**Background**

Sheet-metal shops punch rows and patterns of round holes in brackets and panels on press brakes. They need a self-contained C-frame hole punching unit that bolts to the press bed, so that several can stand side by side and punch a whole pattern in one stroke. About 1,000 units a year are wanted.

**Goals**

- Punch 6.35 mm (1/4 in) round holes in mild steel sheet 4 to 6.35 mm thick, with a shear strength of 345 N/mm², and free the sheet again.
- Reach holes up to 190 mm in from the sheet's edge.
- Give the sheet's edge a stop that can be set from 12 to 120 mm from the hole's centre.
- Take other round holes up to 11 mm later, in the same sheet and the same body.
- Let punch and die be changed while the unit stays bolted down among its neighbours.
- Allow at least 4 mm of regrinding on the punch and 2.5 mm on the die.

**Constraints**

- Units stand at a pitch of 35 mm. Length is at most 340 mm, mass at most 6 kg.
- Units already in use fix two heights above the bed: the die face at 88.9 mm and the ram at the bottom of its stroke at 212.7 mm. The ram can be set down to 208 mm, and raised to 300 mm for set-up.
- The ram carries a flat hardened plate. Nothing may be fixed to it.
- The bed template has 9.525 mm (3/8 in) pilot holes on the hole's axis and 38.1 mm behind it. One 1/2 in hold-down bolt stands 75 to 150 mm behind the axis.
- The bed has no opening for slugs.
- The unit works in a dry workshop, is oiled by hand each shift, and stands behind the press's light curtain.

The designer's answer:

Heights are from the bed, and distances are from the punch axis.

## What the sheet asks for

Cutting takes π × 6.35 × 6.35 × 345 = 43.7 kN, so I design for 44 kN. An 11 mm hole would take 76 kN. For stripping I assume a grip of 24 N/mm² on the hole's wall: 24 × 127 mm² = 3.0 kN.

## Keeping the force out of the C

**1. The ram pushes straight down on the punch.** The force runs through punch, sheet, die and lower nose into the bed. The upper arm only guides.

**2. The punch guide is also the stripper, and it moves.** The alternative is a fixed stripper: the return spring stands on the arm, and the arm holds the sheet back. The sheet would then jump the spare 2.25 mm of feed gap before it came free. The spring's 3.9 kN would also bend the slotted arm by more than half a millimetre each stroke. Instead, the guide sinks onto the sheet and the spring stands on the guide. The arm then feels only a light lifter spring.

## Fitting the springs between nose and ram

**3. Stripper spring: extra heavy die spring, 64 mm long, 269 N/mm.** Its 30.7 mm outside diameter fits the 35 mm pitch. On 6.35 mm sheet it is squeezed 14.35 mm at the shut height, giving 3.9 kN at 22 % of its length; its catalogue limit is 25 %, and less for long life. Sharpening the punch brings it up to that limit, so before release its life must be worked out from the maker's data and a replacement interval set. A 51 mm spring would be squeezed by 28 %. A 76 mm spring would put the guide's collar 8.3 mm above the nose, less than the 8.6 mm the guide must sink.

**4. Lifter spring: 1.4 mm wire, three active coils, 23.5 mm outside.** Its rate is 80,000 × 1.4⁴ / (8 × 22.1³ × 3) = 1.2 N/mm. That gives 17 N at rest and 28 N with the guide on the die. The stripper's preload is 0.2 × 269 = 54 N, so guide and punch sink together before the cut begins.

## Punch, head and the two catches

**5. Punch: O1 tool steel, 124.8 mm long.** This brings the point 1 mm into the die. The point narrows backward to 6.29 mm, where 44 kN gives 1,420 N/mm²; that calls for about 60 HRC. The 11.08 mm shank leaves room for larger points.

**6. The punch's end lies flush in its head.** The ram drives both. A 1 mm wire ring joins them and carries only the stripping pull. If it carried the cut, its shear stress would be 44 kN / 33 mm² = 1,330 N/mm².

**7. Two catches free the tooling.** A strip in the nose reaches into a flat on the guide and slides back 2 mm to release it. A bent wire crosses the guide's collar and a flat on the punch. That flat allows 23 mm of travel, and the spring is solid after 20.7 mm, so the wire never takes the ram's force.

## One bore for guide and die

**8. Guide bore and die seat are both 19.05 mm, bored in one pass.** Guide and punch each have 0.03 mm play, against 0.35 mm of die clearance per side.

**9. The die button stands on a soft iron ledge.** Its foot is 18.4 mm across over a 12.7 mm slug hole, which leaves 140 mm². At 44 kN that is 314 N/mm², or 342 with the stripper spring's full 3.9 kN added, under the iron's yield of about 370. A set screw on a sloping notch holds the die down. It comes in through a front corner of the lower nose, 30° forward of the side: in the side itself, a neighbour 3.25 mm away would bar its key. The gap under the arm is 19.5 mm and the die 19.05 mm tall, so it lifts and comes out to the front.

**10. Slugs leave through the front.** Neighbours close the sides and the bed closes the bottom, so a 45° chute under the die opens in the front of the lower nose.

## A frame under the mass limit

**11. Cast ductile iron GJS-600.** A steel plate of this outline, with both slots cut, weighs about 755 cm³ × 7.85 = 5.9 kg before any moving part is added. Casting sinks panels into the sides and cores the slots and chute. The small key bores and the two tapped holes that meet them are for shaped tooling and stay empty here.

**12. One pilot pin, on the punch axis.** If the unit turns about it, a round hole stays in place. A second reamed hole 38.1 mm behind can take another pin.

**13. The edge stop is a bar clamped under the upper arm.** Its screw hole is off centre, so turning the bar end for end extends its range.

## Making 1,000 a year

- **Holder:** sand cast, parted on the middle plane. This needs 1.5° draft, fillets, and stock on milled faces. Then milled, bored, drilled and painted.
- **Punch, guide, die button:** turned, milled, hardened and ground. The guide has a relief under its collar for the wheel.
- **Punch head:** turned and hardened.
- **Guide retainer:** laser cut from hard strip, with holes no narrower than its 2 mm thickness.
- **Punch retainer:** bent from 2 mm music wire, with an inside loop radius of 1.5 wires.
- **Lifter spring:** coiled from music wire.
- **Gauge bar:** sawn from flat bar, milled, drilled and tapped.
- **Bought:** die spring, dowel, snap ring, screws, thick washer.

## Assembly

1. Press the pilot pin into the base.
2. Slide the die in under the arm, lower it into its seat and tighten its set screw.
3. Lay the guide retainer in its pocket, drawn back, with its screw loose.
4. Snap the ring onto the punch. Slide on head, stripper spring and guide from the point.
5. Press punch and head down together by hand and push in the punch retainer until it snaps.
6. Slip on the lifter spring, lower the assembly into the bore, push the guide retainer forward and tighten.
7. Fit gauge bar, washer and screw.

## Where it meets the brief, and where it does not

- **6.35 mm holes:** strength met on the figures above; edge life to be tested. Die clearance per side is 5.5 % of the thickest sheet and 9 % of the thinnest. Thinner sheet needs a closer die.
- **Freeing the sheet:** to be tested. The spring gives 3.6 kN with the point at the sheet's underside, against 3.0 kN assumed. Both fall as the point withdraws.
- **Reach:** met, about 215 mm at sheet height.
- **Edge stop:** met, 9.5 to 109 mm, and to 134 mm with the bar turned. For deeper holes the bar comes off.
- **Holes to 11 mm:** missed. At 76 kN the seat bears about 540 N/mm², above the iron's plain yield; confined iron bears more, so the seat is to be tested. By the same grip, the spring strips an 11 mm point only from sheet up to 3.3 mm, and points to 7.4 mm from the thickest sheet. Before release the larger punches need two of these springs, one in front of the punch and one behind, within the 35 mm pitch: 2 × 3.6 = 7.2 kN against the thickest sheet's grip of 24 × 219 mm² = 5.3 kN. Access to the catches beneath them is still to be checked. The model has only one stripper spring. With both springs the seat bears (76 + 2 × 3.9) kN / 140 mm² = 600 N/mm², where handbooks allow about 900 under bolt heads in this iron; only if it sinks in the test must the holder be austempered.
- **Changing the punch in place:** met. The assembly lifts 30 mm, to a height of 259 mm, and the ram can be raised to 300 mm.
- **Changing the die in place:** met, also at the closest pitch. The set screw is reached from the front: the centre line of its 2.4 mm key passes 3.8 mm from the next unit's nose. The wall around the screw is 5.8 mm thick, 1.2 times the screw's diameter; the thread's hold is to be tested.
- **Regrinding:** met, 4.7 mm on the punch and 3.2 mm on the die with shims under it. Past 1.6 mm on the punch, the guide's face must be ground too. Otherwise the spring reaches 30 % at 208 mm, 1.8 mm short of solid. On two 1/16 in shims the set screw holds the die by friction alone, which is to be tested.
- **Pitch, length, mass:** met at 31.75 mm wide, 306 mm long and 5.3 kg.
- **Die and ram heights:** met, 88.9 and 212.7 mm, with nothing fixed to the ram.
- **Template and bolt:** met. With a 27 mm washer lying flat on the lower arm, the bolt can stand 66 to 167 mm behind the axis.
- **Slugs:** they have a way out at the front; free sliding is to be tested.
- **Oiling by hand:** oil reaches the punch between the stripper spring's coils and the guide between the lifter's; wear is to be tested.

The 0.2 mm preload depends on the bought spring's free length, which must be checked on receipt. The punch's end presses on the ram plate with about 550 N/mm², or 950 with an 11 mm point, so that plate must stay hard. The unit has no guard of its own and relies on the press's light curtain.

design.py (build123d, millimetres) builds the pieces and their assembly, and ends with product, the parts list, where each made piece names the folder of its shop programs. Its other words: bodies: what moves as one, the first standing still; joins: how the copies of a body hold; joints: a tree, each at 0 in the pose drawn; after: joints that move first; holds_by: the pair that keeps a setting, or hand, or load; flexible: thin and springy; stops: copies that meet at the end of a range; springs: their two ends; order: each copy with the way it comes from, and how far; show: about six seconds of the product at work; stands: false if it is held, hung or bolted down; mounted: what a wall, door or bench holds; comes_out: pulls right out; part_of: the larger machine; yearly: how many are made in a year; spec: the ratings, loads, sizes and flows of such a product; aside: pushed off its place meanwhile.

FILE: design.py
"""C-frame hole punching unit. x counts from the punch axis, heights from the holder's base."""
from math import acos, atan2, cos, degrees, hypot, radians, sqrt, tan

from build123d import *


# Holder
WIDTH, LENGTH, THROAT = 31.75, 301.6, 219.1
DIE_HEIGHT, SHUT_HEIGHT, LEAST_SHUT = 88.9, 212.7, 208  # the ram's usual setting, and its lowest for a sharpened punch
NOSE, NOSE_R = 12.7, 20  # front of both noses, and their radius in plan
BACK = NOSE - LENGTH
TOP, NOSE_TOP, ARM_UNDER, PLATFORM, ARM_LOWER = 139.7, 127, 97.5, 78, 39.5
STEP_X, STEP_R = -51, 5  # the upper arm falls at 45 degrees to its nose
TOP_CORNER, HEEL_X, HEEL = 28, -242, 5  # the rear corners are cut off: the upper at 45 degrees, the lower along the ramp
RAMP_X, RAMP_ANGLE = -187, 42  # the floor of the throat rises to its back wall
PLATFORM_X, PEDESTAL_ANGLE = -29.5, 23
CHEEK_Z, CHEEK = 55, 1.5  # above this height the pedestal's sides lean in, as cast
THROAT_R, RAMP_R, CORNER_R, SMALL_R, ROOT_R = 10, 16, 6, 3, 2
RIM, BASE_RIM, PANEL_DEPTH, PANEL_R = 5, 10, 2.4, 4
UPPER_PANEL_X, LOWER_PANEL_X = -26, -31  # where the panels' slanted ends point
SLOT_FRONT, SLOT_LENGTH, SLOT_WIDTH = -46.5, 136.5, 14.3  # both arms; the lower takes a 1/2 in hold-down bolt
SLOT_STOCK = 1.5  # the upper slot is milled, to guide the gauge bar
CHUTE_WIDTH, CHUTE_ROOF, CHUTE_SILL = 14.3, 53, 20
CHUTE_BACK = -8  # the chute's floor falls at 45 degrees from here
DRAFT, PANEL_DRAFT, STOCK, PRINTS, EDGE = 1.5, 20, 2, 25, 1
BORE = 19.05  # 3/4 in H7: guide bore and die seat in line
SLUG_HOLE, SEAT_R = 12.7, 0.2
PILOT_D, PILOT_LENGTH, PILOT_PROUD = 9.525, 19.05, 4  # 3/8 in template pilot pin
PILOT_XS, PILOT_HOLE = (0, -38.1), 9.5  # 1 1/2 in template spacing
PILOT_DEPTH, PILOT_DRILL = PILOT_LENGTH - PILOT_PROUD, 9.2  # the pin is pressed home on the reamed step
TAP_ROOM, REAM_ROOM, POINT_SLOPE = 3, 1, tan(radians(20))  # under blind holes, drilled with a 140 degree point
CROSS_HOLE, CROSS_AT = 5, (-13, 67.5)
KEY_SCREWS = (-18, 101.5), (-21.5, 73)  # tapped from the far side to lock the keys of shaped tooling
KEY_HOLE, KEY_DEPTH, KEY_ENDS = 4, WIDTH / 2, (-25, -36)  # the keys' bores are drilled from the front
BREAK, RING_GAP = 0.5, 2

# Unified threads: major diameter, pitch, tap drill
UNC_8, UNF_10, UNC_1_4, UNC_7_16 = (4.17, 0.794, 3.45), (4.83, 0.794, 4.05), (6.35, 1.27, 5.1), (11.11, 1.814, 9.35)
# Socket screws: thread, length, key, head diameter and height
SET_SCREW = UNF_10, 6.35, 2.38
RETAINER_SCREW = UNC_1_4, 15.9, 3.97, 11.1, 3.35
GAUGE_SCREW = UNC_7_16, 57.15, 9.53, 16.66, 11.11

# Die button and its set screw
POINT_D = 6.35
DIE_HOLE = POINT_D + 0.7
DIE_D, DIE_LENGTH, DIE_BREAK = BORE - 0.02, 19.05, 0.3
DIE_RELIEF, DIE_RELIEF_DEPTH = 8.5, 13  # the land outlasts the sharpening
SEAT = DIE_HEIGHT - DIE_LENGTH
SET_Z = 74
SET_TURN = 30  # the screw and the notch are turned from the side towards the front, where a key passes the neighbours
SET_WAY = cos(radians(90 - SET_TURN)), -cos(radians(SET_TURN))  # from the axis out to the screw
NOTCH, NOTCH_HEIGHT, NOTCH_ANGLE = 8.1, 7.5, 8
SET_TIP = NOTCH + (SEAT + NOTCH_HEIGHT - SET_Z + 0.4 * UNF_10[0]) * tan(radians(NOTCH_ANGLE))  # the lower rim of the screw's point bears

# Punch and head
GUIDE_BORE = 11.11  # for a 7/16 in punch shank
DIE_ENTRY = 1  # of the point at the shut height
PUNCH_LENGTH, SHANK_D = SHUT_HEIGHT - DIE_HEIGHT + DIE_ENTRY, GUIDE_BORE - 0.03
POINT_LENGTH, POINT_TAPER, BLEND_R = 13, 0.03, 13  # the point narrows backward, to strip easily
BLEND = sqrt(BLEND_R**2 - (BLEND_R - (SHANK_D - POINT_D) / 2 - POINT_TAPER) ** 2)
# The point rests this far inside the guide, so the stripper spring is loaded before the point meets the sheet.
POINT_BACK = 6.8
HEAD_D, HEAD_HEIGHT, HEAD_SPIGOT, HEAD_BORE = 25.4, 8, 14, 11.2
HEAD_RING_WIRE, HEAD_RING_DEPTH = 1, 4.5  # the punch's end lies flush in the head: the ram's hard plate drives both, and the ring only strips
HEAD_RING_Z = PUNCH_LENGTH - HEAD_RING_DEPTH
RECESS_D, RECESS = SHANK_D + HEAD_RING_WIRE + 0.05, HEAD_RING_DEPTH + HEAD_RING_WIRE / 2  # hoops the ring in a seat of its own radius

# Stripper spring
STRIPPER_OD, STRIPPER_ID, STRIPPER_WIRE, STRIPPER_COILS, END_TURNS = 30.7, 16.8, 5.75, 6, 0.75
STRIPPER_FREE, STRIPPER_RATE, STRIPPER_PRELOAD = 64, 269, 0.2  # a hand presses the preload off the punch retainer
STRIPPER_FITTED = STRIPPER_FREE - STRIPPER_PRELOAD
PUNCH_TRAVEL = STRIPPER_FITTED - (STRIPPER_COILS + 2 * END_TURNS) * STRIPPER_WIRE  # until it is solid

# Guide, from its stripping face. Past the first 1.6 of the punch's sharpening, this face is ground back with it, to spare the stripper spring
GUIDE_D = BORE - 0.03
GUIDE_LEAD = 1  # chamfer that leads it past the guide retainer into its bore
FEED_GAP = ARM_UNDER - DIE_HEIGHT  # at rest the stripping face is level with the arm
COLLAR_D, COLLAR_HEIGHT, COLLAR_TOP = 25, 10, POINT_BACK + PUNCH_LENGTH - HEAD_HEIGHT - STRIPPER_FITTED
COLLAR_Z = COLLAR_TOP - COLLAR_HEIGHT
SPIGOT_D, GUIDE_SPIGOT = 15.9, 5  # centres the stripper spring
GUIDE_LENGTH = COLLAR_TOP + GUIDE_SPIGOT
GROOVE_D, GROOVE_WIDTH, GROOVE_Z = 20.6, 2.2, COLLAR_Z + COLLAR_HEIGHT / 2
RELIEF_D, RELIEF_Z = GUIDE_D - 0.6, COLLAR_Z - GROOVE_WIDTH / 2  # for the grinding wheel

# Punch retainer: a wire clip in the collar's groove. Its leg passes through the collar and across a flat on the punch
CLIP_WIRE, CLIP_HOLE, CLIP_Y = 2, 2.1, 5.4
CLIP_TIP, CLIP_LOOP_X, CLIP_LOOP_R, CLIP_WRAP = -8.5, 12, 4, 30  # it is drawn out by the loop, and snaps so many degrees past the middle
CLIP_R = (GROOVE_D + CLIP_WIRE) / 2
CLIP_REACH = hypot(CLIP_LOOP_X, CLIP_Y - CLIP_LOOP_R)
CLIP_RUN = sqrt(CLIP_REACH**2 - (CLIP_R - CLIP_LOOP_R) ** 2)
CLIP_LOOP = 90 + degrees(acos((CLIP_R - CLIP_LOOP_R) / CLIP_REACH) - atan2(CLIP_Y - CLIP_LOOP_R, CLIP_LOOP_X))
CLIP_BOW = 180 + CLIP_WRAP - CLIP_LOOP
PUNCH_FLAT, PUNCH_FLAT_LENGTH = CLIP_Y - CLIP_WIRE / 2 - 0.1, 25  # longer than the spring's travel: the clip bears no ram
PUNCH_FLAT_Z = GROOVE_Z - POINT_BACK - CLIP_WIRE / 2

# Guide retainer, sunk in the nose: its end reaches into a flat on the guide
RETAINER_X, RETAINER_WIDTH, RETAINER_THICK, RETAINER_HOLE = -19, 11, 2, 6.6
RETAINER_SLIDE, RETAINER_TAIL, RETAINER_EYE = 2, 10, 2  # its screw slackened, it is drawn back by the eye and the guide lifts out
RETAINER_PLAY, RETAINER_GAP, RETAINER_TAP = 0.25, 0.4, 18  # in its pocket, to the flat, depth of thread
POCKET_X = RETAINER_X - RETAINER_TAIL - RETAINER_SLIDE + RETAINER_WIDTH / 2
GUIDE_FLAT, GUIDE_FLAT_LENGTH = 7.9, 15  # its lower end stops the guide's rise
GUIDE_FLAT_Z = NOSE_TOP - RETAINER_THICK - ARM_UNDER

# Heights at rest
PUNCH_Z = ARM_UNDER + POINT_BACK
OPEN_HEIGHT = PUNCH_Z + PUNCH_LENGTH
HEAD_Z = OPEN_HEIGHT - HEAD_HEIGHT
LIFTER_TOP = ARM_UNDER + COLLAR_Z
STRIPPER_Z = ARM_UNDER + COLLAR_TOP

# Lifter spring
LIFTER_OD, LIFTER_WIRE, LIFTER_COILS = 23.5, 1.4, 3  # wound straight and close to the guide, which centres both ends
LIFTER_FREE, LIFTER_FITTED = 35, LIFTER_TOP - NOSE_TOP

# Work gauge, clamped square under the upper arm: it reaches the die, and is turned end for end for deep settings
GAUGE_X = -117
BAR_LENGTH, BAR_WIDTH, BAR_THICK, BAR_TAIL = 75, 25.4, 11.1, 13
TONGUE_WIDTH, TONGUE, TONGUE_BACK, TONGUE_FRONT = SLOT_WIDTH - 0.3, 4.775, -12, 22  # round the screw, in the upper slot
WASHER_D, WASHER_HOLE, WASHER_THICK = 31.75, 12.7, 4.8

UP = (Align.CENTER, Align.CENTER, Align.MIN)
DOWN = (Align.CENTER, Align.CENTER, Align.MAX)


def rounded(corners):
    """A face from corners (x, z, radius)."""
    with BuildSketch() as sketch:
        Polygon(*[c[:2] for c in corners], align=None)
        for x, z, radius in corners:
            if radius:
                fillet(sketch.vertices().sort_by_distance((x, z))[0], radius)
    return sketch.face()


def outline(stock=0):
    """The holder from the side, with stock on the faces that are milled."""
    front, ramp = NOSE + 5, tan(radians(RAMP_ANGLE))
    pedestal = tan(radians(PEDESTAL_ANGLE))
    return rounded([
        (front, -stock, 0),
        (front, PLATFORM + stock, 0),
        (PLATFORM_X + stock * pedestal, PLATFORM + stock, 0),
        (PLATFORM_X - (PLATFORM - ARM_LOWER) * pedestal, ARM_LOWER, THROAT_R),
        (RAMP_X, ARM_LOWER, RAMP_R),
        (-THROAT, ARM_LOWER + (THROAT + RAMP_X) * ramp, RAMP_R),
        (-THROAT, ARM_UNDER - stock, THROAT_R),
        (front, ARM_UNDER - stock, 0),
        (front, NOSE_TOP + stock, 0),
        (STEP_X + TOP - NOSE_TOP - stock, NOSE_TOP + stock, STEP_R),
        (STEP_X - stock, TOP + stock, 0),
        (BACK + TOP_CORNER + stock, TOP + stock, 0),
        (BACK, TOP - TOP_CORNER, CORNER_R),
        (BACK, HEEL + (HEEL_X - BACK) * ramp, CORNER_R),
        (HEEL_X, HEEL, SMALL_R),
        (HEEL_X, -stock, 0),
    ])


def panel():
    """The sunk field inside the rim."""
    ramp, shift = tan(radians(RAMP_ANGLE)), RIM / cos(radians(RAMP_ANGLE))
    top, under, lower = TOP - RIM, ARM_UNDER + RIM, ARM_LOWER - RIM
    back, throat, corner = BACK + RIM, -THROAT - RIM, TOP_CORNER - RIM * (2 - sqrt(2))
    return rounded([
        (LOWER_PANEL_X, BASE_RIM, PANEL_R),
        (LOWER_PANEL_X - (lower - BASE_RIM), lower, RAMP_R),
        (RAMP_X + (RIM - shift) / ramp, lower, RAMP_R + RIM),
        (throat, ARM_LOWER + (RAMP_X - throat) * ramp - shift, RAMP_R + RIM),
        (throat, under, THROAT_R + RIM),
        (UPPER_PANEL_X, under, PANEL_R),
        (UPPER_PANEL_X - (top - under), top, PANEL_R),
        (back + corner, top, PANEL_R),
        (back, top - corner, PANEL_R),
        (back, HEEL + (HEEL_X - back) * ramp + shift, PANEL_R),
        (HEEL_X + (HEEL + shift - BASE_RIM) / ramp, BASE_RIM, PANEL_R),
    ])


def casting():
    """The solid ductile iron blank, parted on y = 0."""
    half = WIDTH / 2 + STOCK
    with BuildPart() as blank:
        with BuildSketch(Plane.XZ):
            add(outline(STOCK))
        extrude(amount=half, taper=DRAFT)
        with BuildSketch(Plane.XZ.offset(half)):
            add(panel())
        extrude(amount=-STOCK - PANEL_DEPTH, taper=PANEL_DRAFT, mode=Mode.SUBTRACT)
        fillet(blank.faces().filter_by(Plane.XZ).sort_by(Axis.Y)[-2].edges(), ROOT_R)
        with BuildSketch(Plane.YZ):  # the pedestal's leaning side
            Polygon((-half, CHEEK_Z - STOCK), (-WIDTH / 2, CHEEK_Z), (CHEEK - WIDTH / 2, PLATFORM + STOCK), (-half, PLATFORM + STOCK), align=None)
        extrude(amount=-SLOT_FRONT, both=True, mode=Mode.SUBTRACT)
        mirror(about=Plane.XZ)
        with BuildSketch(Plane.XY.offset(-2 * STOCK)):  # the round front of both noses
            with Locations((NOSE - NOSE_R, 0)):
                Circle(NOSE_R)
                Rectangle(LENGTH, 2 * NOSE_R, align=(Align.MAX, Align.CENTER))
        extrude(amount=TOP + 4 * STOCK, mode=Mode.INTERSECT)
    return blank.part


def slot(stock=0):
    """A slot in plan, with stock on its walls."""
    with BuildSketch() as plan, Locations((SLOT_FRONT - SLOT_LENGTH / 2, 0)):
        SlotOverall(SLOT_LENGTH - 2 * stock, SLOT_WIDTH - 2 * stock)
    return plan.face()


def slot_core(stock=0):
    """One core forms the slots of both arms, the upper with stock."""
    with BuildPart() as core:
        for plan, reach in ((slot(), -PRINTS), (slot(stock), TOP + PRINTS)):
            with BuildSketch(Plane.XY.offset(PLATFORM)):
                add(plan)
            extrude(amount=reach - PLATFORM)
    return core.part


def chute_core():
    """The slug chute, open to the front."""
    with BuildPart() as core:
        with BuildSketch(Plane.XZ):
            add(rounded([(NOSE + PRINTS, CHUTE_SILL, 0), (NOSE + PRINTS, CHUTE_ROOF, 0), (CHUTE_BACK, CHUTE_ROOF, PANEL_R),
                         (CHUTE_BACK, CHUTE_SILL + NOSE - CHUTE_BACK, PANEL_R), (NOSE, CHUTE_SILL, 0)]))
        extrude(amount=CHUTE_WIDTH / 2, both=True)
        sides = core.edges().filter_by(Plane.XZ)
        fillet(sides.filter_by_position(Axis.X, CHUTE_BACK - 1, NOSE + PRINTS - 1), SMALL_R)
    return core.part


def blind(d, depth, drill, beyond):
    """A tapped or reamed hole down from z = 0, with the drilled hole and its point beyond."""
    with BuildPart() as hole:
        Cylinder(d / 2, depth, align=DOWN)
        Cylinder(drill / 2, depth + beyond, align=DOWN)
        with Locations((0, 0, -depth - beyond)):
            Cone(0, drill / 2, drill / 2 * POINT_SLOPE, align=DOWN)
    return hole.part


def make_holder():
    with BuildPart() as holder:
        add(casting())
        add([slot_core(), chute_core()], mode=Mode.SUBTRACT)
        with BuildPart(mode=Mode.INTERSECT):  # milled: sides, base, top, nose, gap and edge chamfers
            with BuildSketch(Plane.XZ):
                add(outline())
            extrude(amount=WIDTH / 2 - EDGE)
            extrude(faces().sort_by(Axis.Y)[0], EDGE, taper=45)
            mirror(about=Plane.XZ)
        with Locations((0, 0, NOSE_TOP)):
            Cylinder(BORE / 2, NOSE_TOP - SEAT, align=DOWN, mode=Mode.SUBTRACT)
            fillet(holder.faces(Select.LAST).sort_by(Axis.Z)[0].edges(), SEAT_R)
            Cone(0, BORE / 2 + BREAK, BORE / 2 + BREAK, align=DOWN, mode=Mode.SUBTRACT)
            Cylinder(SLUG_HOLE / 2, NOSE_TOP - CHUTE_ROOF + 5, align=DOWN, mode=Mode.SUBTRACT)
        with BuildSketch(Plane.XY.offset(NOSE_TOP)):  # pocket of the guide retainer
            SlotCenterPoint((POCKET_X / 2, 0), (POCKET_X, 0), RETAINER_WIDTH + 2 * RETAINER_PLAY)
        extrude(amount=-RETAINER_THICK, mode=Mode.SUBTRACT)
        with Locations((RETAINER_X, 0, NOSE_TOP)):
            add(blind(UNC_1_4[0], RETAINER_TAP, UNC_1_4[2], TAP_ROOM), mode=Mode.SUBTRACT)
        with Locations(*[(x, 0) for x in PILOT_XS]):
            add(blind(PILOT_HOLE, PILOT_DEPTH, PILOT_DRILL, REAM_ROOM), rotation=(180, 0, 0), mode=Mode.SUBTRACT)
            Cone(PILOT_HOLE / 2 + BREAK, 0, PILOT_HOLE / 2 + BREAK, align=UP, mode=Mode.SUBTRACT)
        with Locations(Plane.XZ.offset(WIDTH / 2)):
            with Locations(CROSS_AT):
                Cylinder(CROSS_HOLE / 2, WIDTH, align=DOWN, mode=Mode.SUBTRACT)
        with Locations(Location((0, 0, SET_Z), (0, 0, SET_TURN)) * Location((0, 0, 0), (90, 0, 0))):
            Cylinder(UNF_10[0] / 2, WIDTH, align=UP, mode=Mode.SUBTRACT)
        with Locations(Plane.XZ.offset(-WIDTH / 2)), Locations(*KEY_SCREWS):
            add(blind(UNC_8[0], KEY_DEPTH, UNC_8[2], TAP_ROOM), rotation=(180, 0, 0), mode=Mode.SUBTRACT)
        for (x, z), end in zip(KEY_SCREWS, KEY_ENDS):
            with Locations(Plane.YZ.offset(NOSE)), Locations((0, z)):
                Cylinder(KEY_HOLE / 2, NOSE - end, align=DOWN, mode=Mode.SUBTRACT)
    return holder.part


def make_punch():
    with BuildPart() as punch:
        with BuildSketch(Plane.XZ):
            with BuildLine():
                point = Polyline((0, PUNCH_LENGTH), (0, 0), (POINT_D / 2, 0), (POINT_D / 2 - POINT_TAPER, POINT_LENGTH))
                blend = RadiusArc(point @ 1, (SHANK_D / 2, POINT_LENGTH + BLEND), BLEND_R)
                Polyline(blend @ 1, (SHANK_D / 2, PUNCH_LENGTH - BREAK), (SHANK_D / 2 - BREAK, PUNCH_LENGTH), point @ 0)
            make_face()
            with Locations((SHANK_D / 2, HEAD_RING_Z)):
                Circle(HEAD_RING_WIRE / 2, mode=Mode.SUBTRACT)
        revolve(axis=Axis.Z)
        with BuildSketch(Plane.YZ), Locations((PUNCH_FLAT, PUNCH_FLAT_Z)):  # the punch retainer's leg rides here
            RectangleRounded(SHANK_D, PUNCH_FLAT_LENGTH, CLIP_WIRE / 2, align=(Align.MIN, Align.MIN))
        extrude(amount=SHANK_D, both=True, mode=Mode.SUBTRACT)
    return punch.part


def make_punch_head():
    with BuildPart() as head:
        Cylinder(HEAD_D / 2, HEAD_HEIGHT, align=UP)
        Cylinder(SPIGOT_D / 2, HEAD_SPIGOT, align=DOWN)
        rims = head.edges().filter_by(GeomType.CIRCLE).group_by(Axis.Z)
        chamfer(rims[0] + rims[-1], 2 * BREAK)
        with Locations((0, 0, HEAD_HEIGHT)):
            Hole(RECESS_D / 2, RECESS)
        fillet(head.faces(Select.LAST).sort_by(Axis.Z)[0].edges(), HEAD_RING_WIRE / 2)
        Hole(HEAD_BORE / 2)
    return head.part


def make_guide():
    with BuildPart() as guide:
        Cylinder(GUIDE_D / 2, COLLAR_Z, align=UP)
        with Locations((0, 0, COLLAR_Z)):
            Cylinder(COLLAR_D / 2, COLLAR_HEIGHT, align=UP)
            Cylinder(SPIGOT_D / 2, COLLAR_HEIGHT + GUIDE_SPIGOT, align=UP)
        rims = guide.edges().filter_by(GeomType.CIRCLE).group_by(Axis.Z)
        chamfer(rims[0], GUIDE_LEAD)
        chamfer(rims[-1], BREAK)
        fillet(rims[-2].sort_by(SortBy.RADIUS)[0], BREAK)
        Hole(GUIDE_BORE / 2)
        with BuildSketch(Plane.XZ):
            with Locations((GROOVE_D / 2, GROOVE_Z), (RELIEF_D / 2, RELIEF_Z)):
                SlotOverall(COLLAR_D, GROOVE_WIDTH, align=(Align.MIN, Align.CENTER))
        revolve(axis=Axis.Z, mode=Mode.SUBTRACT)
        with Locations((-GUIDE_FLAT, 0, GUIDE_FLAT_Z)):  # the guide retainer rides here
            Box(GUIDE_D, GUIDE_D, GUIDE_FLAT_LENGTH, align=(Align.MAX, Align.CENTER, Align.MIN), mode=Mode.SUBTRACT)
        with Locations(Plane.YZ), Locations((CLIP_Y, GROOVE_Z)):
            Hole(CLIP_HOLE / 2)
    return guide.part


def make_punch_retainer():
    with BuildPart() as clip:
        with BuildLine() as path:
            leg = Line((CLIP_TIP, CLIP_Y), (CLIP_LOOP_X, CLIP_Y))
            loop = JernArc(leg @ 1, leg % 1, CLIP_LOOP_R, -CLIP_LOOP)
            run = PolarLine(loop @ 1, CLIP_RUN, -CLIP_LOOP)
            JernArc(run @ 1, run % 1, CLIP_R, -CLIP_BOW)
        with BuildSketch(Plane(leg @ 0, z_dir=leg % 0)):
            Circle(CLIP_WIRE / 2)
        sweep(path=path.line)
    return clip.part


def make_die_button():
    with BuildPart() as die:
        Cylinder(DIE_D / 2, DIE_LENGTH, align=UP)
        chamfer(die.edges().filter_by(GeomType.CIRCLE), DIE_BREAK)
        Hole(DIE_HOLE / 2)
        Cylinder(DIE_RELIEF / 2, DIE_RELIEF_DEPTH, align=UP, mode=Mode.SUBTRACT)  # frees the slug under the land
        with Locations((0, 0, DIE_RELIEF_DEPTH)):
            Cone(DIE_RELIEF / 2, 0, DIE_RELIEF / 2 * POINT_SLOPE, align=UP, mode=Mode.SUBTRACT)
        with BuildSketch(Plane.YZ):  # the set screw bears here
            Polygon((-NOTCH, NOTCH_HEIGHT), (-DIE_D, NOTCH_HEIGHT), (-DIE_D, 0), (-NOTCH - NOTCH_HEIGHT * tan(radians(NOTCH_ANGLE)), 0), align=None)
        extrude(amount=DIE_D, both=True, mode=Mode.SUBTRACT)
    return die.part


def make_guide_retainer():
    with BuildPart() as retainer:
        with BuildSketch() as plan:
            with Locations((RETAINER_WIDTH / 2 - RETAINER_TAIL, 0)):
                Circle(RETAINER_WIDTH / 2)
                Rectangle(RETAINER_TAIL - RETAINER_WIDTH / 2 - RETAINER_X - GUIDE_FLAT - RETAINER_GAP, RETAINER_WIDTH, align=(Align.MIN, Align.CENTER))
            fillet(plan.vertices().group_by(Axis.X)[-1], 1)
            SlotCenterPoint((RETAINER_SLIDE / 2, 0), (0, 0), RETAINER_HOLE, mode=Mode.SUBTRACT)
            with Locations((1.5 * RETAINER_EYE - RETAINER_TAIL, 0)):
                Circle(RETAINER_EYE / 2, mode=Mode.SUBTRACT)
        extrude(amount=RETAINER_THICK)
    return retainer.part


def tongue():
    """The gauge bar's tongue in plan."""
    with BuildSketch() as plan, Locations(((TONGUE_BACK + TONGUE_FRONT) / 2, 0)):
        SlotOverall(TONGUE_FRONT - TONGUE_BACK, TONGUE_WIDTH)
    return plan.face()


def make_gauge_bar():
    with BuildPart() as bar:
        with Locations((-BAR_TAIL, 0)):
            Box(BAR_LENGTH, BAR_WIDTH, BAR_THICK, align=(Align.MIN, Align.CENTER, Align.MAX))
        extrude(tongue(), TONGUE)
        Hole(UNC_7_16[0] / 2)
    return bar.part


def tube(outer, inner, length):
    with BuildPart() as part:
        Cylinder(outer / 2, length, align=UP)
        Hole(inner / 2)
    return part.part


def make_lifter_spring():
    return tube(LIFTER_OD, LIFTER_OD - 2 * LIFTER_WIRE, LIFTER_FITTED)


def make_stripper_spring():
    """A die spring of flat wire, its ends closed and ground."""
    radius, closed = (STRIPPER_OD + STRIPPER_ID) / 4, STRIPPER_WIRE + 0.1
    active = (STRIPPER_FITTED - 2 * END_TURNS * closed) / STRIPPER_COILS
    z = angle = 0
    with BuildPart() as spring:
        for turns, pitch in ((END_TURNS, closed), (STRIPPER_COILS, active), (END_TURNS, closed)):
            with BuildLine() as coil:
                Helix(pitch, turns * pitch, radius, center=(0, 0, z))
            with BuildSketch(Plane.XZ.rotated((0, 0, angle))), Locations((radius, z)):
                RectangleRounded((STRIPPER_OD - STRIPPER_ID) / 2, STRIPPER_WIRE, 1.6)
            sweep(path=coil.line.rotate(Axis.Z, angle), is_frenet=True)
            z, angle = z + turns * pitch, angle + 360 * turns
        split(bisect_by=Plane.XY)
        split(bisect_by=Plane.XY.offset(STRIPPER_FITTED), keep=Keep.BOTTOM)
    return spring.part


def snap_ring(d, wire):
    gap = degrees(2 * RING_GAP / d)
    with BuildPart() as ring:
        Torus(d / 2, wire / 2, major_angle=360 - gap, rotation=(0, 0, gap / 2), align=None)
    return ring.part


def dowel(d, length):
    with BuildPart() as pin:
        Cylinder(d / 2, length, align=UP)
        chamfer(pin.edges().filter_by(GeomType.CIRCLE), d / 12)
    return pin.part


def screw(size, length, key, head_d=0, head=0, button=False):
    """A hexagon socket screw that points down from z = 0; without a head, a set screw."""
    d = size[0]
    with BuildPart() as part:
        Cylinder(d / 2, length, align=DOWN)
        chamfer(part.edges().sort_by(Axis.Z)[0], d / 10)
        if head:
            Cylinder(head_d / 2, head, align=UP)
            fillet(part.edges().sort_by(Axis.Z)[-1], head * (0.8 if button else 0.08))
        with BuildSketch(Plane.XY.offset(head)):
            RegularPolygon(key / 2, 6, major_radius=False)
        extrude(amount=-0.6 * (head or d), mode=Mode.SUBTRACT)
    return part.part


def at(x, y, z):
    """A place in the product: the pilot pin stands out under the base."""
    return x, y, z + PILOT_PROUD


if __name__ == "__main__":
    assembly = Compound(children=[
        Location(at(0, 0, 0)) * make_holder(),  # Holder-1
        Location(at(0, 0, -PILOT_PROUD)) * dowel(PILOT_D, PILOT_LENGTH),  # Pilot pin-1
        Location(at(0, 0, SEAT), (0, 0, SET_TURN)) * make_die_button(),  # Die button-1
        Location(at(0, 0, SET_Z), (0, 0, SET_TURN)) * Location((0, -SET_TIP - SET_SCREW[1], 0), (90, 0, 0)) * screw(*SET_SCREW),  # Die set screw-1
        Location(at(0, 0, ARM_UNDER)) * make_guide(),  # Guide-1
        Location(at(0, 0, ARM_UNDER + GROOVE_Z)) * make_punch_retainer(),  # Punch retainer-1
        Location(at(0, 0, PUNCH_Z)) * make_punch(),  # Punch-1
        Location(at(0, 0, HEAD_Z)) * make_punch_head(),  # Punch head-1
        Location(at(0, 0, PUNCH_Z + HEAD_RING_Z)) * snap_ring(SHANK_D, HEAD_RING_WIRE),  # Head ring-1
        Location(at(0, 0, STRIPPER_Z)) * make_stripper_spring(),  # Stripper spring-1
        Location(at(0, 0, NOSE_TOP)) * make_lifter_spring(),  # Lifter spring-1
        Location(at(RETAINER_X, 0, NOSE_TOP - RETAINER_THICK)) * make_guide_retainer(),  # Guide retainer-1
        Location(at(RETAINER_X, 0, NOSE_TOP)) * screw(*RETAINER_SCREW, button=True),  # Retainer screw-1
        Location(at(GAUGE_X, 0, ARM_UNDER)) * make_gauge_bar(),  # Gauge bar-1
        Location(at(GAUGE_X, 0, TOP)) * tube(WASHER_D, WASHER_HOLE, WASHER_THICK),  # Gauge washer-1
        Location(at(GAUGE_X, 0, TOP + WASHER_THICK)) * screw(*GAUGE_SCREW),  # Gauge screw-1
    ])


def thread(size, male, start, end):
    return {"male": male, "d": size[0], "pitch": size[1], "from": start, "to": end}


def bought_screw(name, size, length, *head):
    return {"bought": name, "material": "alloy steel", "finish": "blackened steel", "threads": [thread(size, True, [0, 0, 0], [0, 0, -length])]}


CUTTING_FORCE, RATED_FORCE = 44000, 76000  # through 6.35 of mild steel: this point, and the largest
GAUGE_BACK = SLOT_FRONT - SLOT_LENGTH - TONGUE_BACK - GAUGE_X  # the tongue meets the slot's end
GAUGE_FORWARD = -DIE_D / 2 - (GAUGE_X - BAR_TAIL + BAR_LENGTH)  # the bar meets the die
DRY_CUT = OPEN_HEIGHT - SHUT_HEIGHT - FEED_GAP  # the ram at the shut height, with no sheet

product = {
    "name": "C-frame hole punching unit",
    "yearly": 1000,
    "pieces": {
        "Holder": {"folder": "holder", "material": "ductile iron GJS-600", "finish": "#575942 paint", "threads": [
            thread(UNC_1_4, False, [RETAINER_X, 0, NOSE_TOP - RETAINER_THICK], [RETAINER_X, 0, NOSE_TOP - RETAINER_TAP]),
            thread(UNF_10, False, *[[r * SET_WAY[0], r * SET_WAY[1], SET_Z] for r in (WIDTH / 2, BORE / 2)]),
            *[thread(UNC_8, False, [x, WIDTH / 2, z], [x, WIDTH / 2 - KEY_DEPTH, z]) for x, z in KEY_SCREWS]]},
        "Punch": {"folder": "punch", "material": "tool steel O1", "finish": "blackened steel"},
        "Punch head": {"folder": "punch_head", "material": "alloy steel 42CrMo4", "finish": "blackened steel"},
        "Guide": {"folder": "guide", "material": "alloy steel 42CrMo4", "finish": "blackened steel"},
        "Die button": {"folder": "die_button", "material": "tool steel O1", "finish": "blackened steel"},
        "Guide retainer": {"folder": "guide_retainer", "material": "spring steel", "finish": "blackened steel"},
        "Punch retainer": {"folder": "punch_retainer", "material": "spring steel", "finish": "steel"},
        "Lifter spring": {"folder": "lifter_spring", "material": "spring steel", "finish": "steel"},
        "Gauge bar": {"folder": "gauge_bar", "material": "mild steel S235", "finish": "steel", "threads": [
            thread(UNC_7_16, False, [0, 0, TONGUE], [0, 0, -BAR_THICK])]},
        "Stripper spring": {"bought": f"die spring ISO 10243 extra heavy load, hole 32, rod 16, {STRIPPER_FREE} long, {STRIPPER_RATE} N/mm",
                            "material": "spring steel", "finish": "#675e4c paint"},
        "Pilot pin": {"bought": "hardened dowel pin 3/8 x 3/4 in", "material": "hardened steel", "finish": "steel"},
        "Head ring": {"bought": "round wire snap ring, on a shaft 7/16 in, wire 1.0", "material": "spring steel", "finish": "blackened steel", "flexible": True},
        "Die set screw": bought_screw("socket set screw 10-32 x 1/4 in, with locking patch", *SET_SCREW),
        "Retainer screw": bought_screw("button head socket screw 1/4-20 x 5/8 in, with locking patch", *RETAINER_SCREW),
        "Gauge screw": bought_screw("socket cap screw 7/16-14 x 2 1/4 in", *GAUGE_SCREW),
        "Gauge washer": {"bought": "thick hardened washer 7/16 in, 1 1/4 x 3/16 in", "material": "hardened steel", "finish": "steel"},
    },
    "bodies": {  # a spring lies between two bodies, and counts with the one it stands on
        "frame": ["Holder-1"],
        "guide": ["Guide-1", "Punch retainer-1", "Stripper spring-1"],
        "punch": ["Punch-1", "Punch head-1", "Head ring-1"],
        "gauge": ["Gauge bar-1", "Gauge washer-1"],
        "clamp": ["Gauge screw-1"],
    },
    "joins": [["Pilot pin-1", "Holder-1", "press"], ["Head ring-1", "Punch-1", "snap"], ["Punch retainer-1", "Guide-1", "snap"]],
    "joints": [
        # One stroke of the ram works approach and then cut; a sheet ends the approach early by its thickness
        {"name": "approach", "type": "slide", "on": "frame", "moves": "guide", "at": at(0, 0, NOSE_TOP), "axis": [0, 0, -1], "range": [0, FEED_GAP]},
        {"name": "cut", "type": "slide", "on": "guide", "moves": "punch", "at": at(0, 0, LIFTER_TOP), "axis": [0, 0, -1], "range": [0, PUNCH_TRAVEL]},
        {"name": "gauge", "type": "slide", "on": "frame", "moves": "gauge", "at": at(GAUGE_X, 0, ARM_UNDER), "axis": [1, 0, 0],
         "range": [GAUGE_BACK, GAUGE_FORWARD], "after": {"clamp": 180}, "holds_by": ["Gauge bar-1", "Holder-1"]},
        {"name": "clamp", "type": "screw", "on": "gauge", "moves": "clamp", "at": at(GAUGE_X, 0, ARM_UNDER), "axis": [0, 0, 1],
         "pitch": UNC_7_16[1], "range": [0, 9 * 360], "comes_out": True},
    ],
    "stops": [
        {"joint": "approach", "at": 0, "between": ["Guide-1", "Guide retainer-1"]},
        {"joint": "approach", "at": FEED_GAP, "between": ["Guide-1", "Die button-1"]},
        {"joint": "cut", "at": 0, "between": ["Punch-1", "Punch retainer-1"]},
        # The press turns back at LEAST_SHUT, before the spring is solid
        {"joint": "cut", "at": PUNCH_TRAVEL, "between": ["Punch head-1", "Stripper spring-1"]},
        {"joint": "gauge", "at": GAUGE_BACK, "between": ["Gauge bar-1", "Holder-1"]},
        {"joint": "gauge", "at": GAUGE_FORWARD, "between": ["Gauge bar-1", "Die button-1"]},
    ],
    "springs": [
        {"copy": "Lifter spring-1", "from": ["frame", at(0, 0, NOSE_TOP)], "to": ["guide", at(0, 0, LIFTER_TOP)]},
        {"copy": "Stripper spring-1", "from": ["guide", at(0, 0, STRIPPER_Z)], "to": ["punch", at(0, 0, HEAD_Z)]},
    ],
    "order": [
        {"put": ["Holder-1"]},
        {"put": ["Pilot pin-1"], "from": [0, 0, -1], "travel": 20},
        {"put": ["Die button-1"], "path": [[0, 0, PLATFORM - SEAT + 0.2], [30, 0, 0]]},
        {"put": ["Die set screw-1"], "from": [*SET_WAY, 0], "travel": 15},
        {"put": ["Guide retainer-1"], "from": [0, 0, 1], "travel": 10},
        {"put": ["Retainer screw-1"], "from": [0, 0, 1], "travel": 20},
        {"group": "punch assembly", "steps": [
            {"put": ["Punch-1"]},
            {"put": ["Head ring-1"], "from": [0, 0, 1], "travel": 10},
            {"put": ["Punch head-1"], "from": [0, 0, -1], "travel": 130},
            {"put": ["Stripper spring-1"], "from": [0, 0, -1], "travel": 120},
            {"put": ["Guide-1"], "from": [0, 0, -1], "travel": 65},
            {"put": ["Punch retainer-1"], "from": [1, 0, 0], "travel": 25},
            {"put": ["Lifter spring-1"], "from": [0, 0, -1], "travel": 55}]},
        {"put": ["@punch assembly"], "from": [0, 0, 1], "travel": 50, "aside": {"Guide retainer-1": [-RETAINER_SLIDE, 0, 0]}},
        {"put": ["Gauge bar-1"], "path": [[0, 0, -10], [0, -35, 0]]},
        {"put": ["Gauge washer-1"], "from": [0, 0, 1], "travel": 10},
        {"put": ["Gauge screw-1"], "from": [0, 0, 1], "travel": 65},
    ],
    "show": [
        {"move": {"clamp": 180}, "seconds": 0.6},
        {"move": {"gauge": 30}, "seconds": 0.8},
        {"move": {"clamp": 0}, "seconds": 0.6},
        *2 * [{"move": {"approach": FEED_GAP}, "seconds": 0.4}, {"move": {"cut": DRY_CUT}, "seconds": 0.6},
              {"move": {"cut": 0}, "seconds": 0.6}, {"move": {"approach": 0}, "seconds": 0.4}],
    ],
    "stands": False,
    "mounted": ["Holder-1"],
    "part_of": "press brake",
    "spec": {
        "size": [CLIP_LOOP_X + CLIP_LOOP_R + CLIP_WIRE / 2 - BACK, WIDTH, PILOT_PROUD + OPEN_HEIGHT],
        "grams": 5300,
        "mates": [["Pilot pin-1", "template pilot pin 3/8 in"], ["Holder-1", "hold-down slot for a 1/2 in bolt"]],
        "work": [{"drive": "cut", "by": "motor", "out": "cut", "travel": PUNCH_TRAVEL, "newtons": CUTTING_FORCE, "rated": RATED_FORCE}],
        "loads": [{"on": "Die button-1", "newtons": RATED_FORCE, "way": [0, 0, -1], "at": at(0, 0, DIE_HEIGHT)}],
    },
}
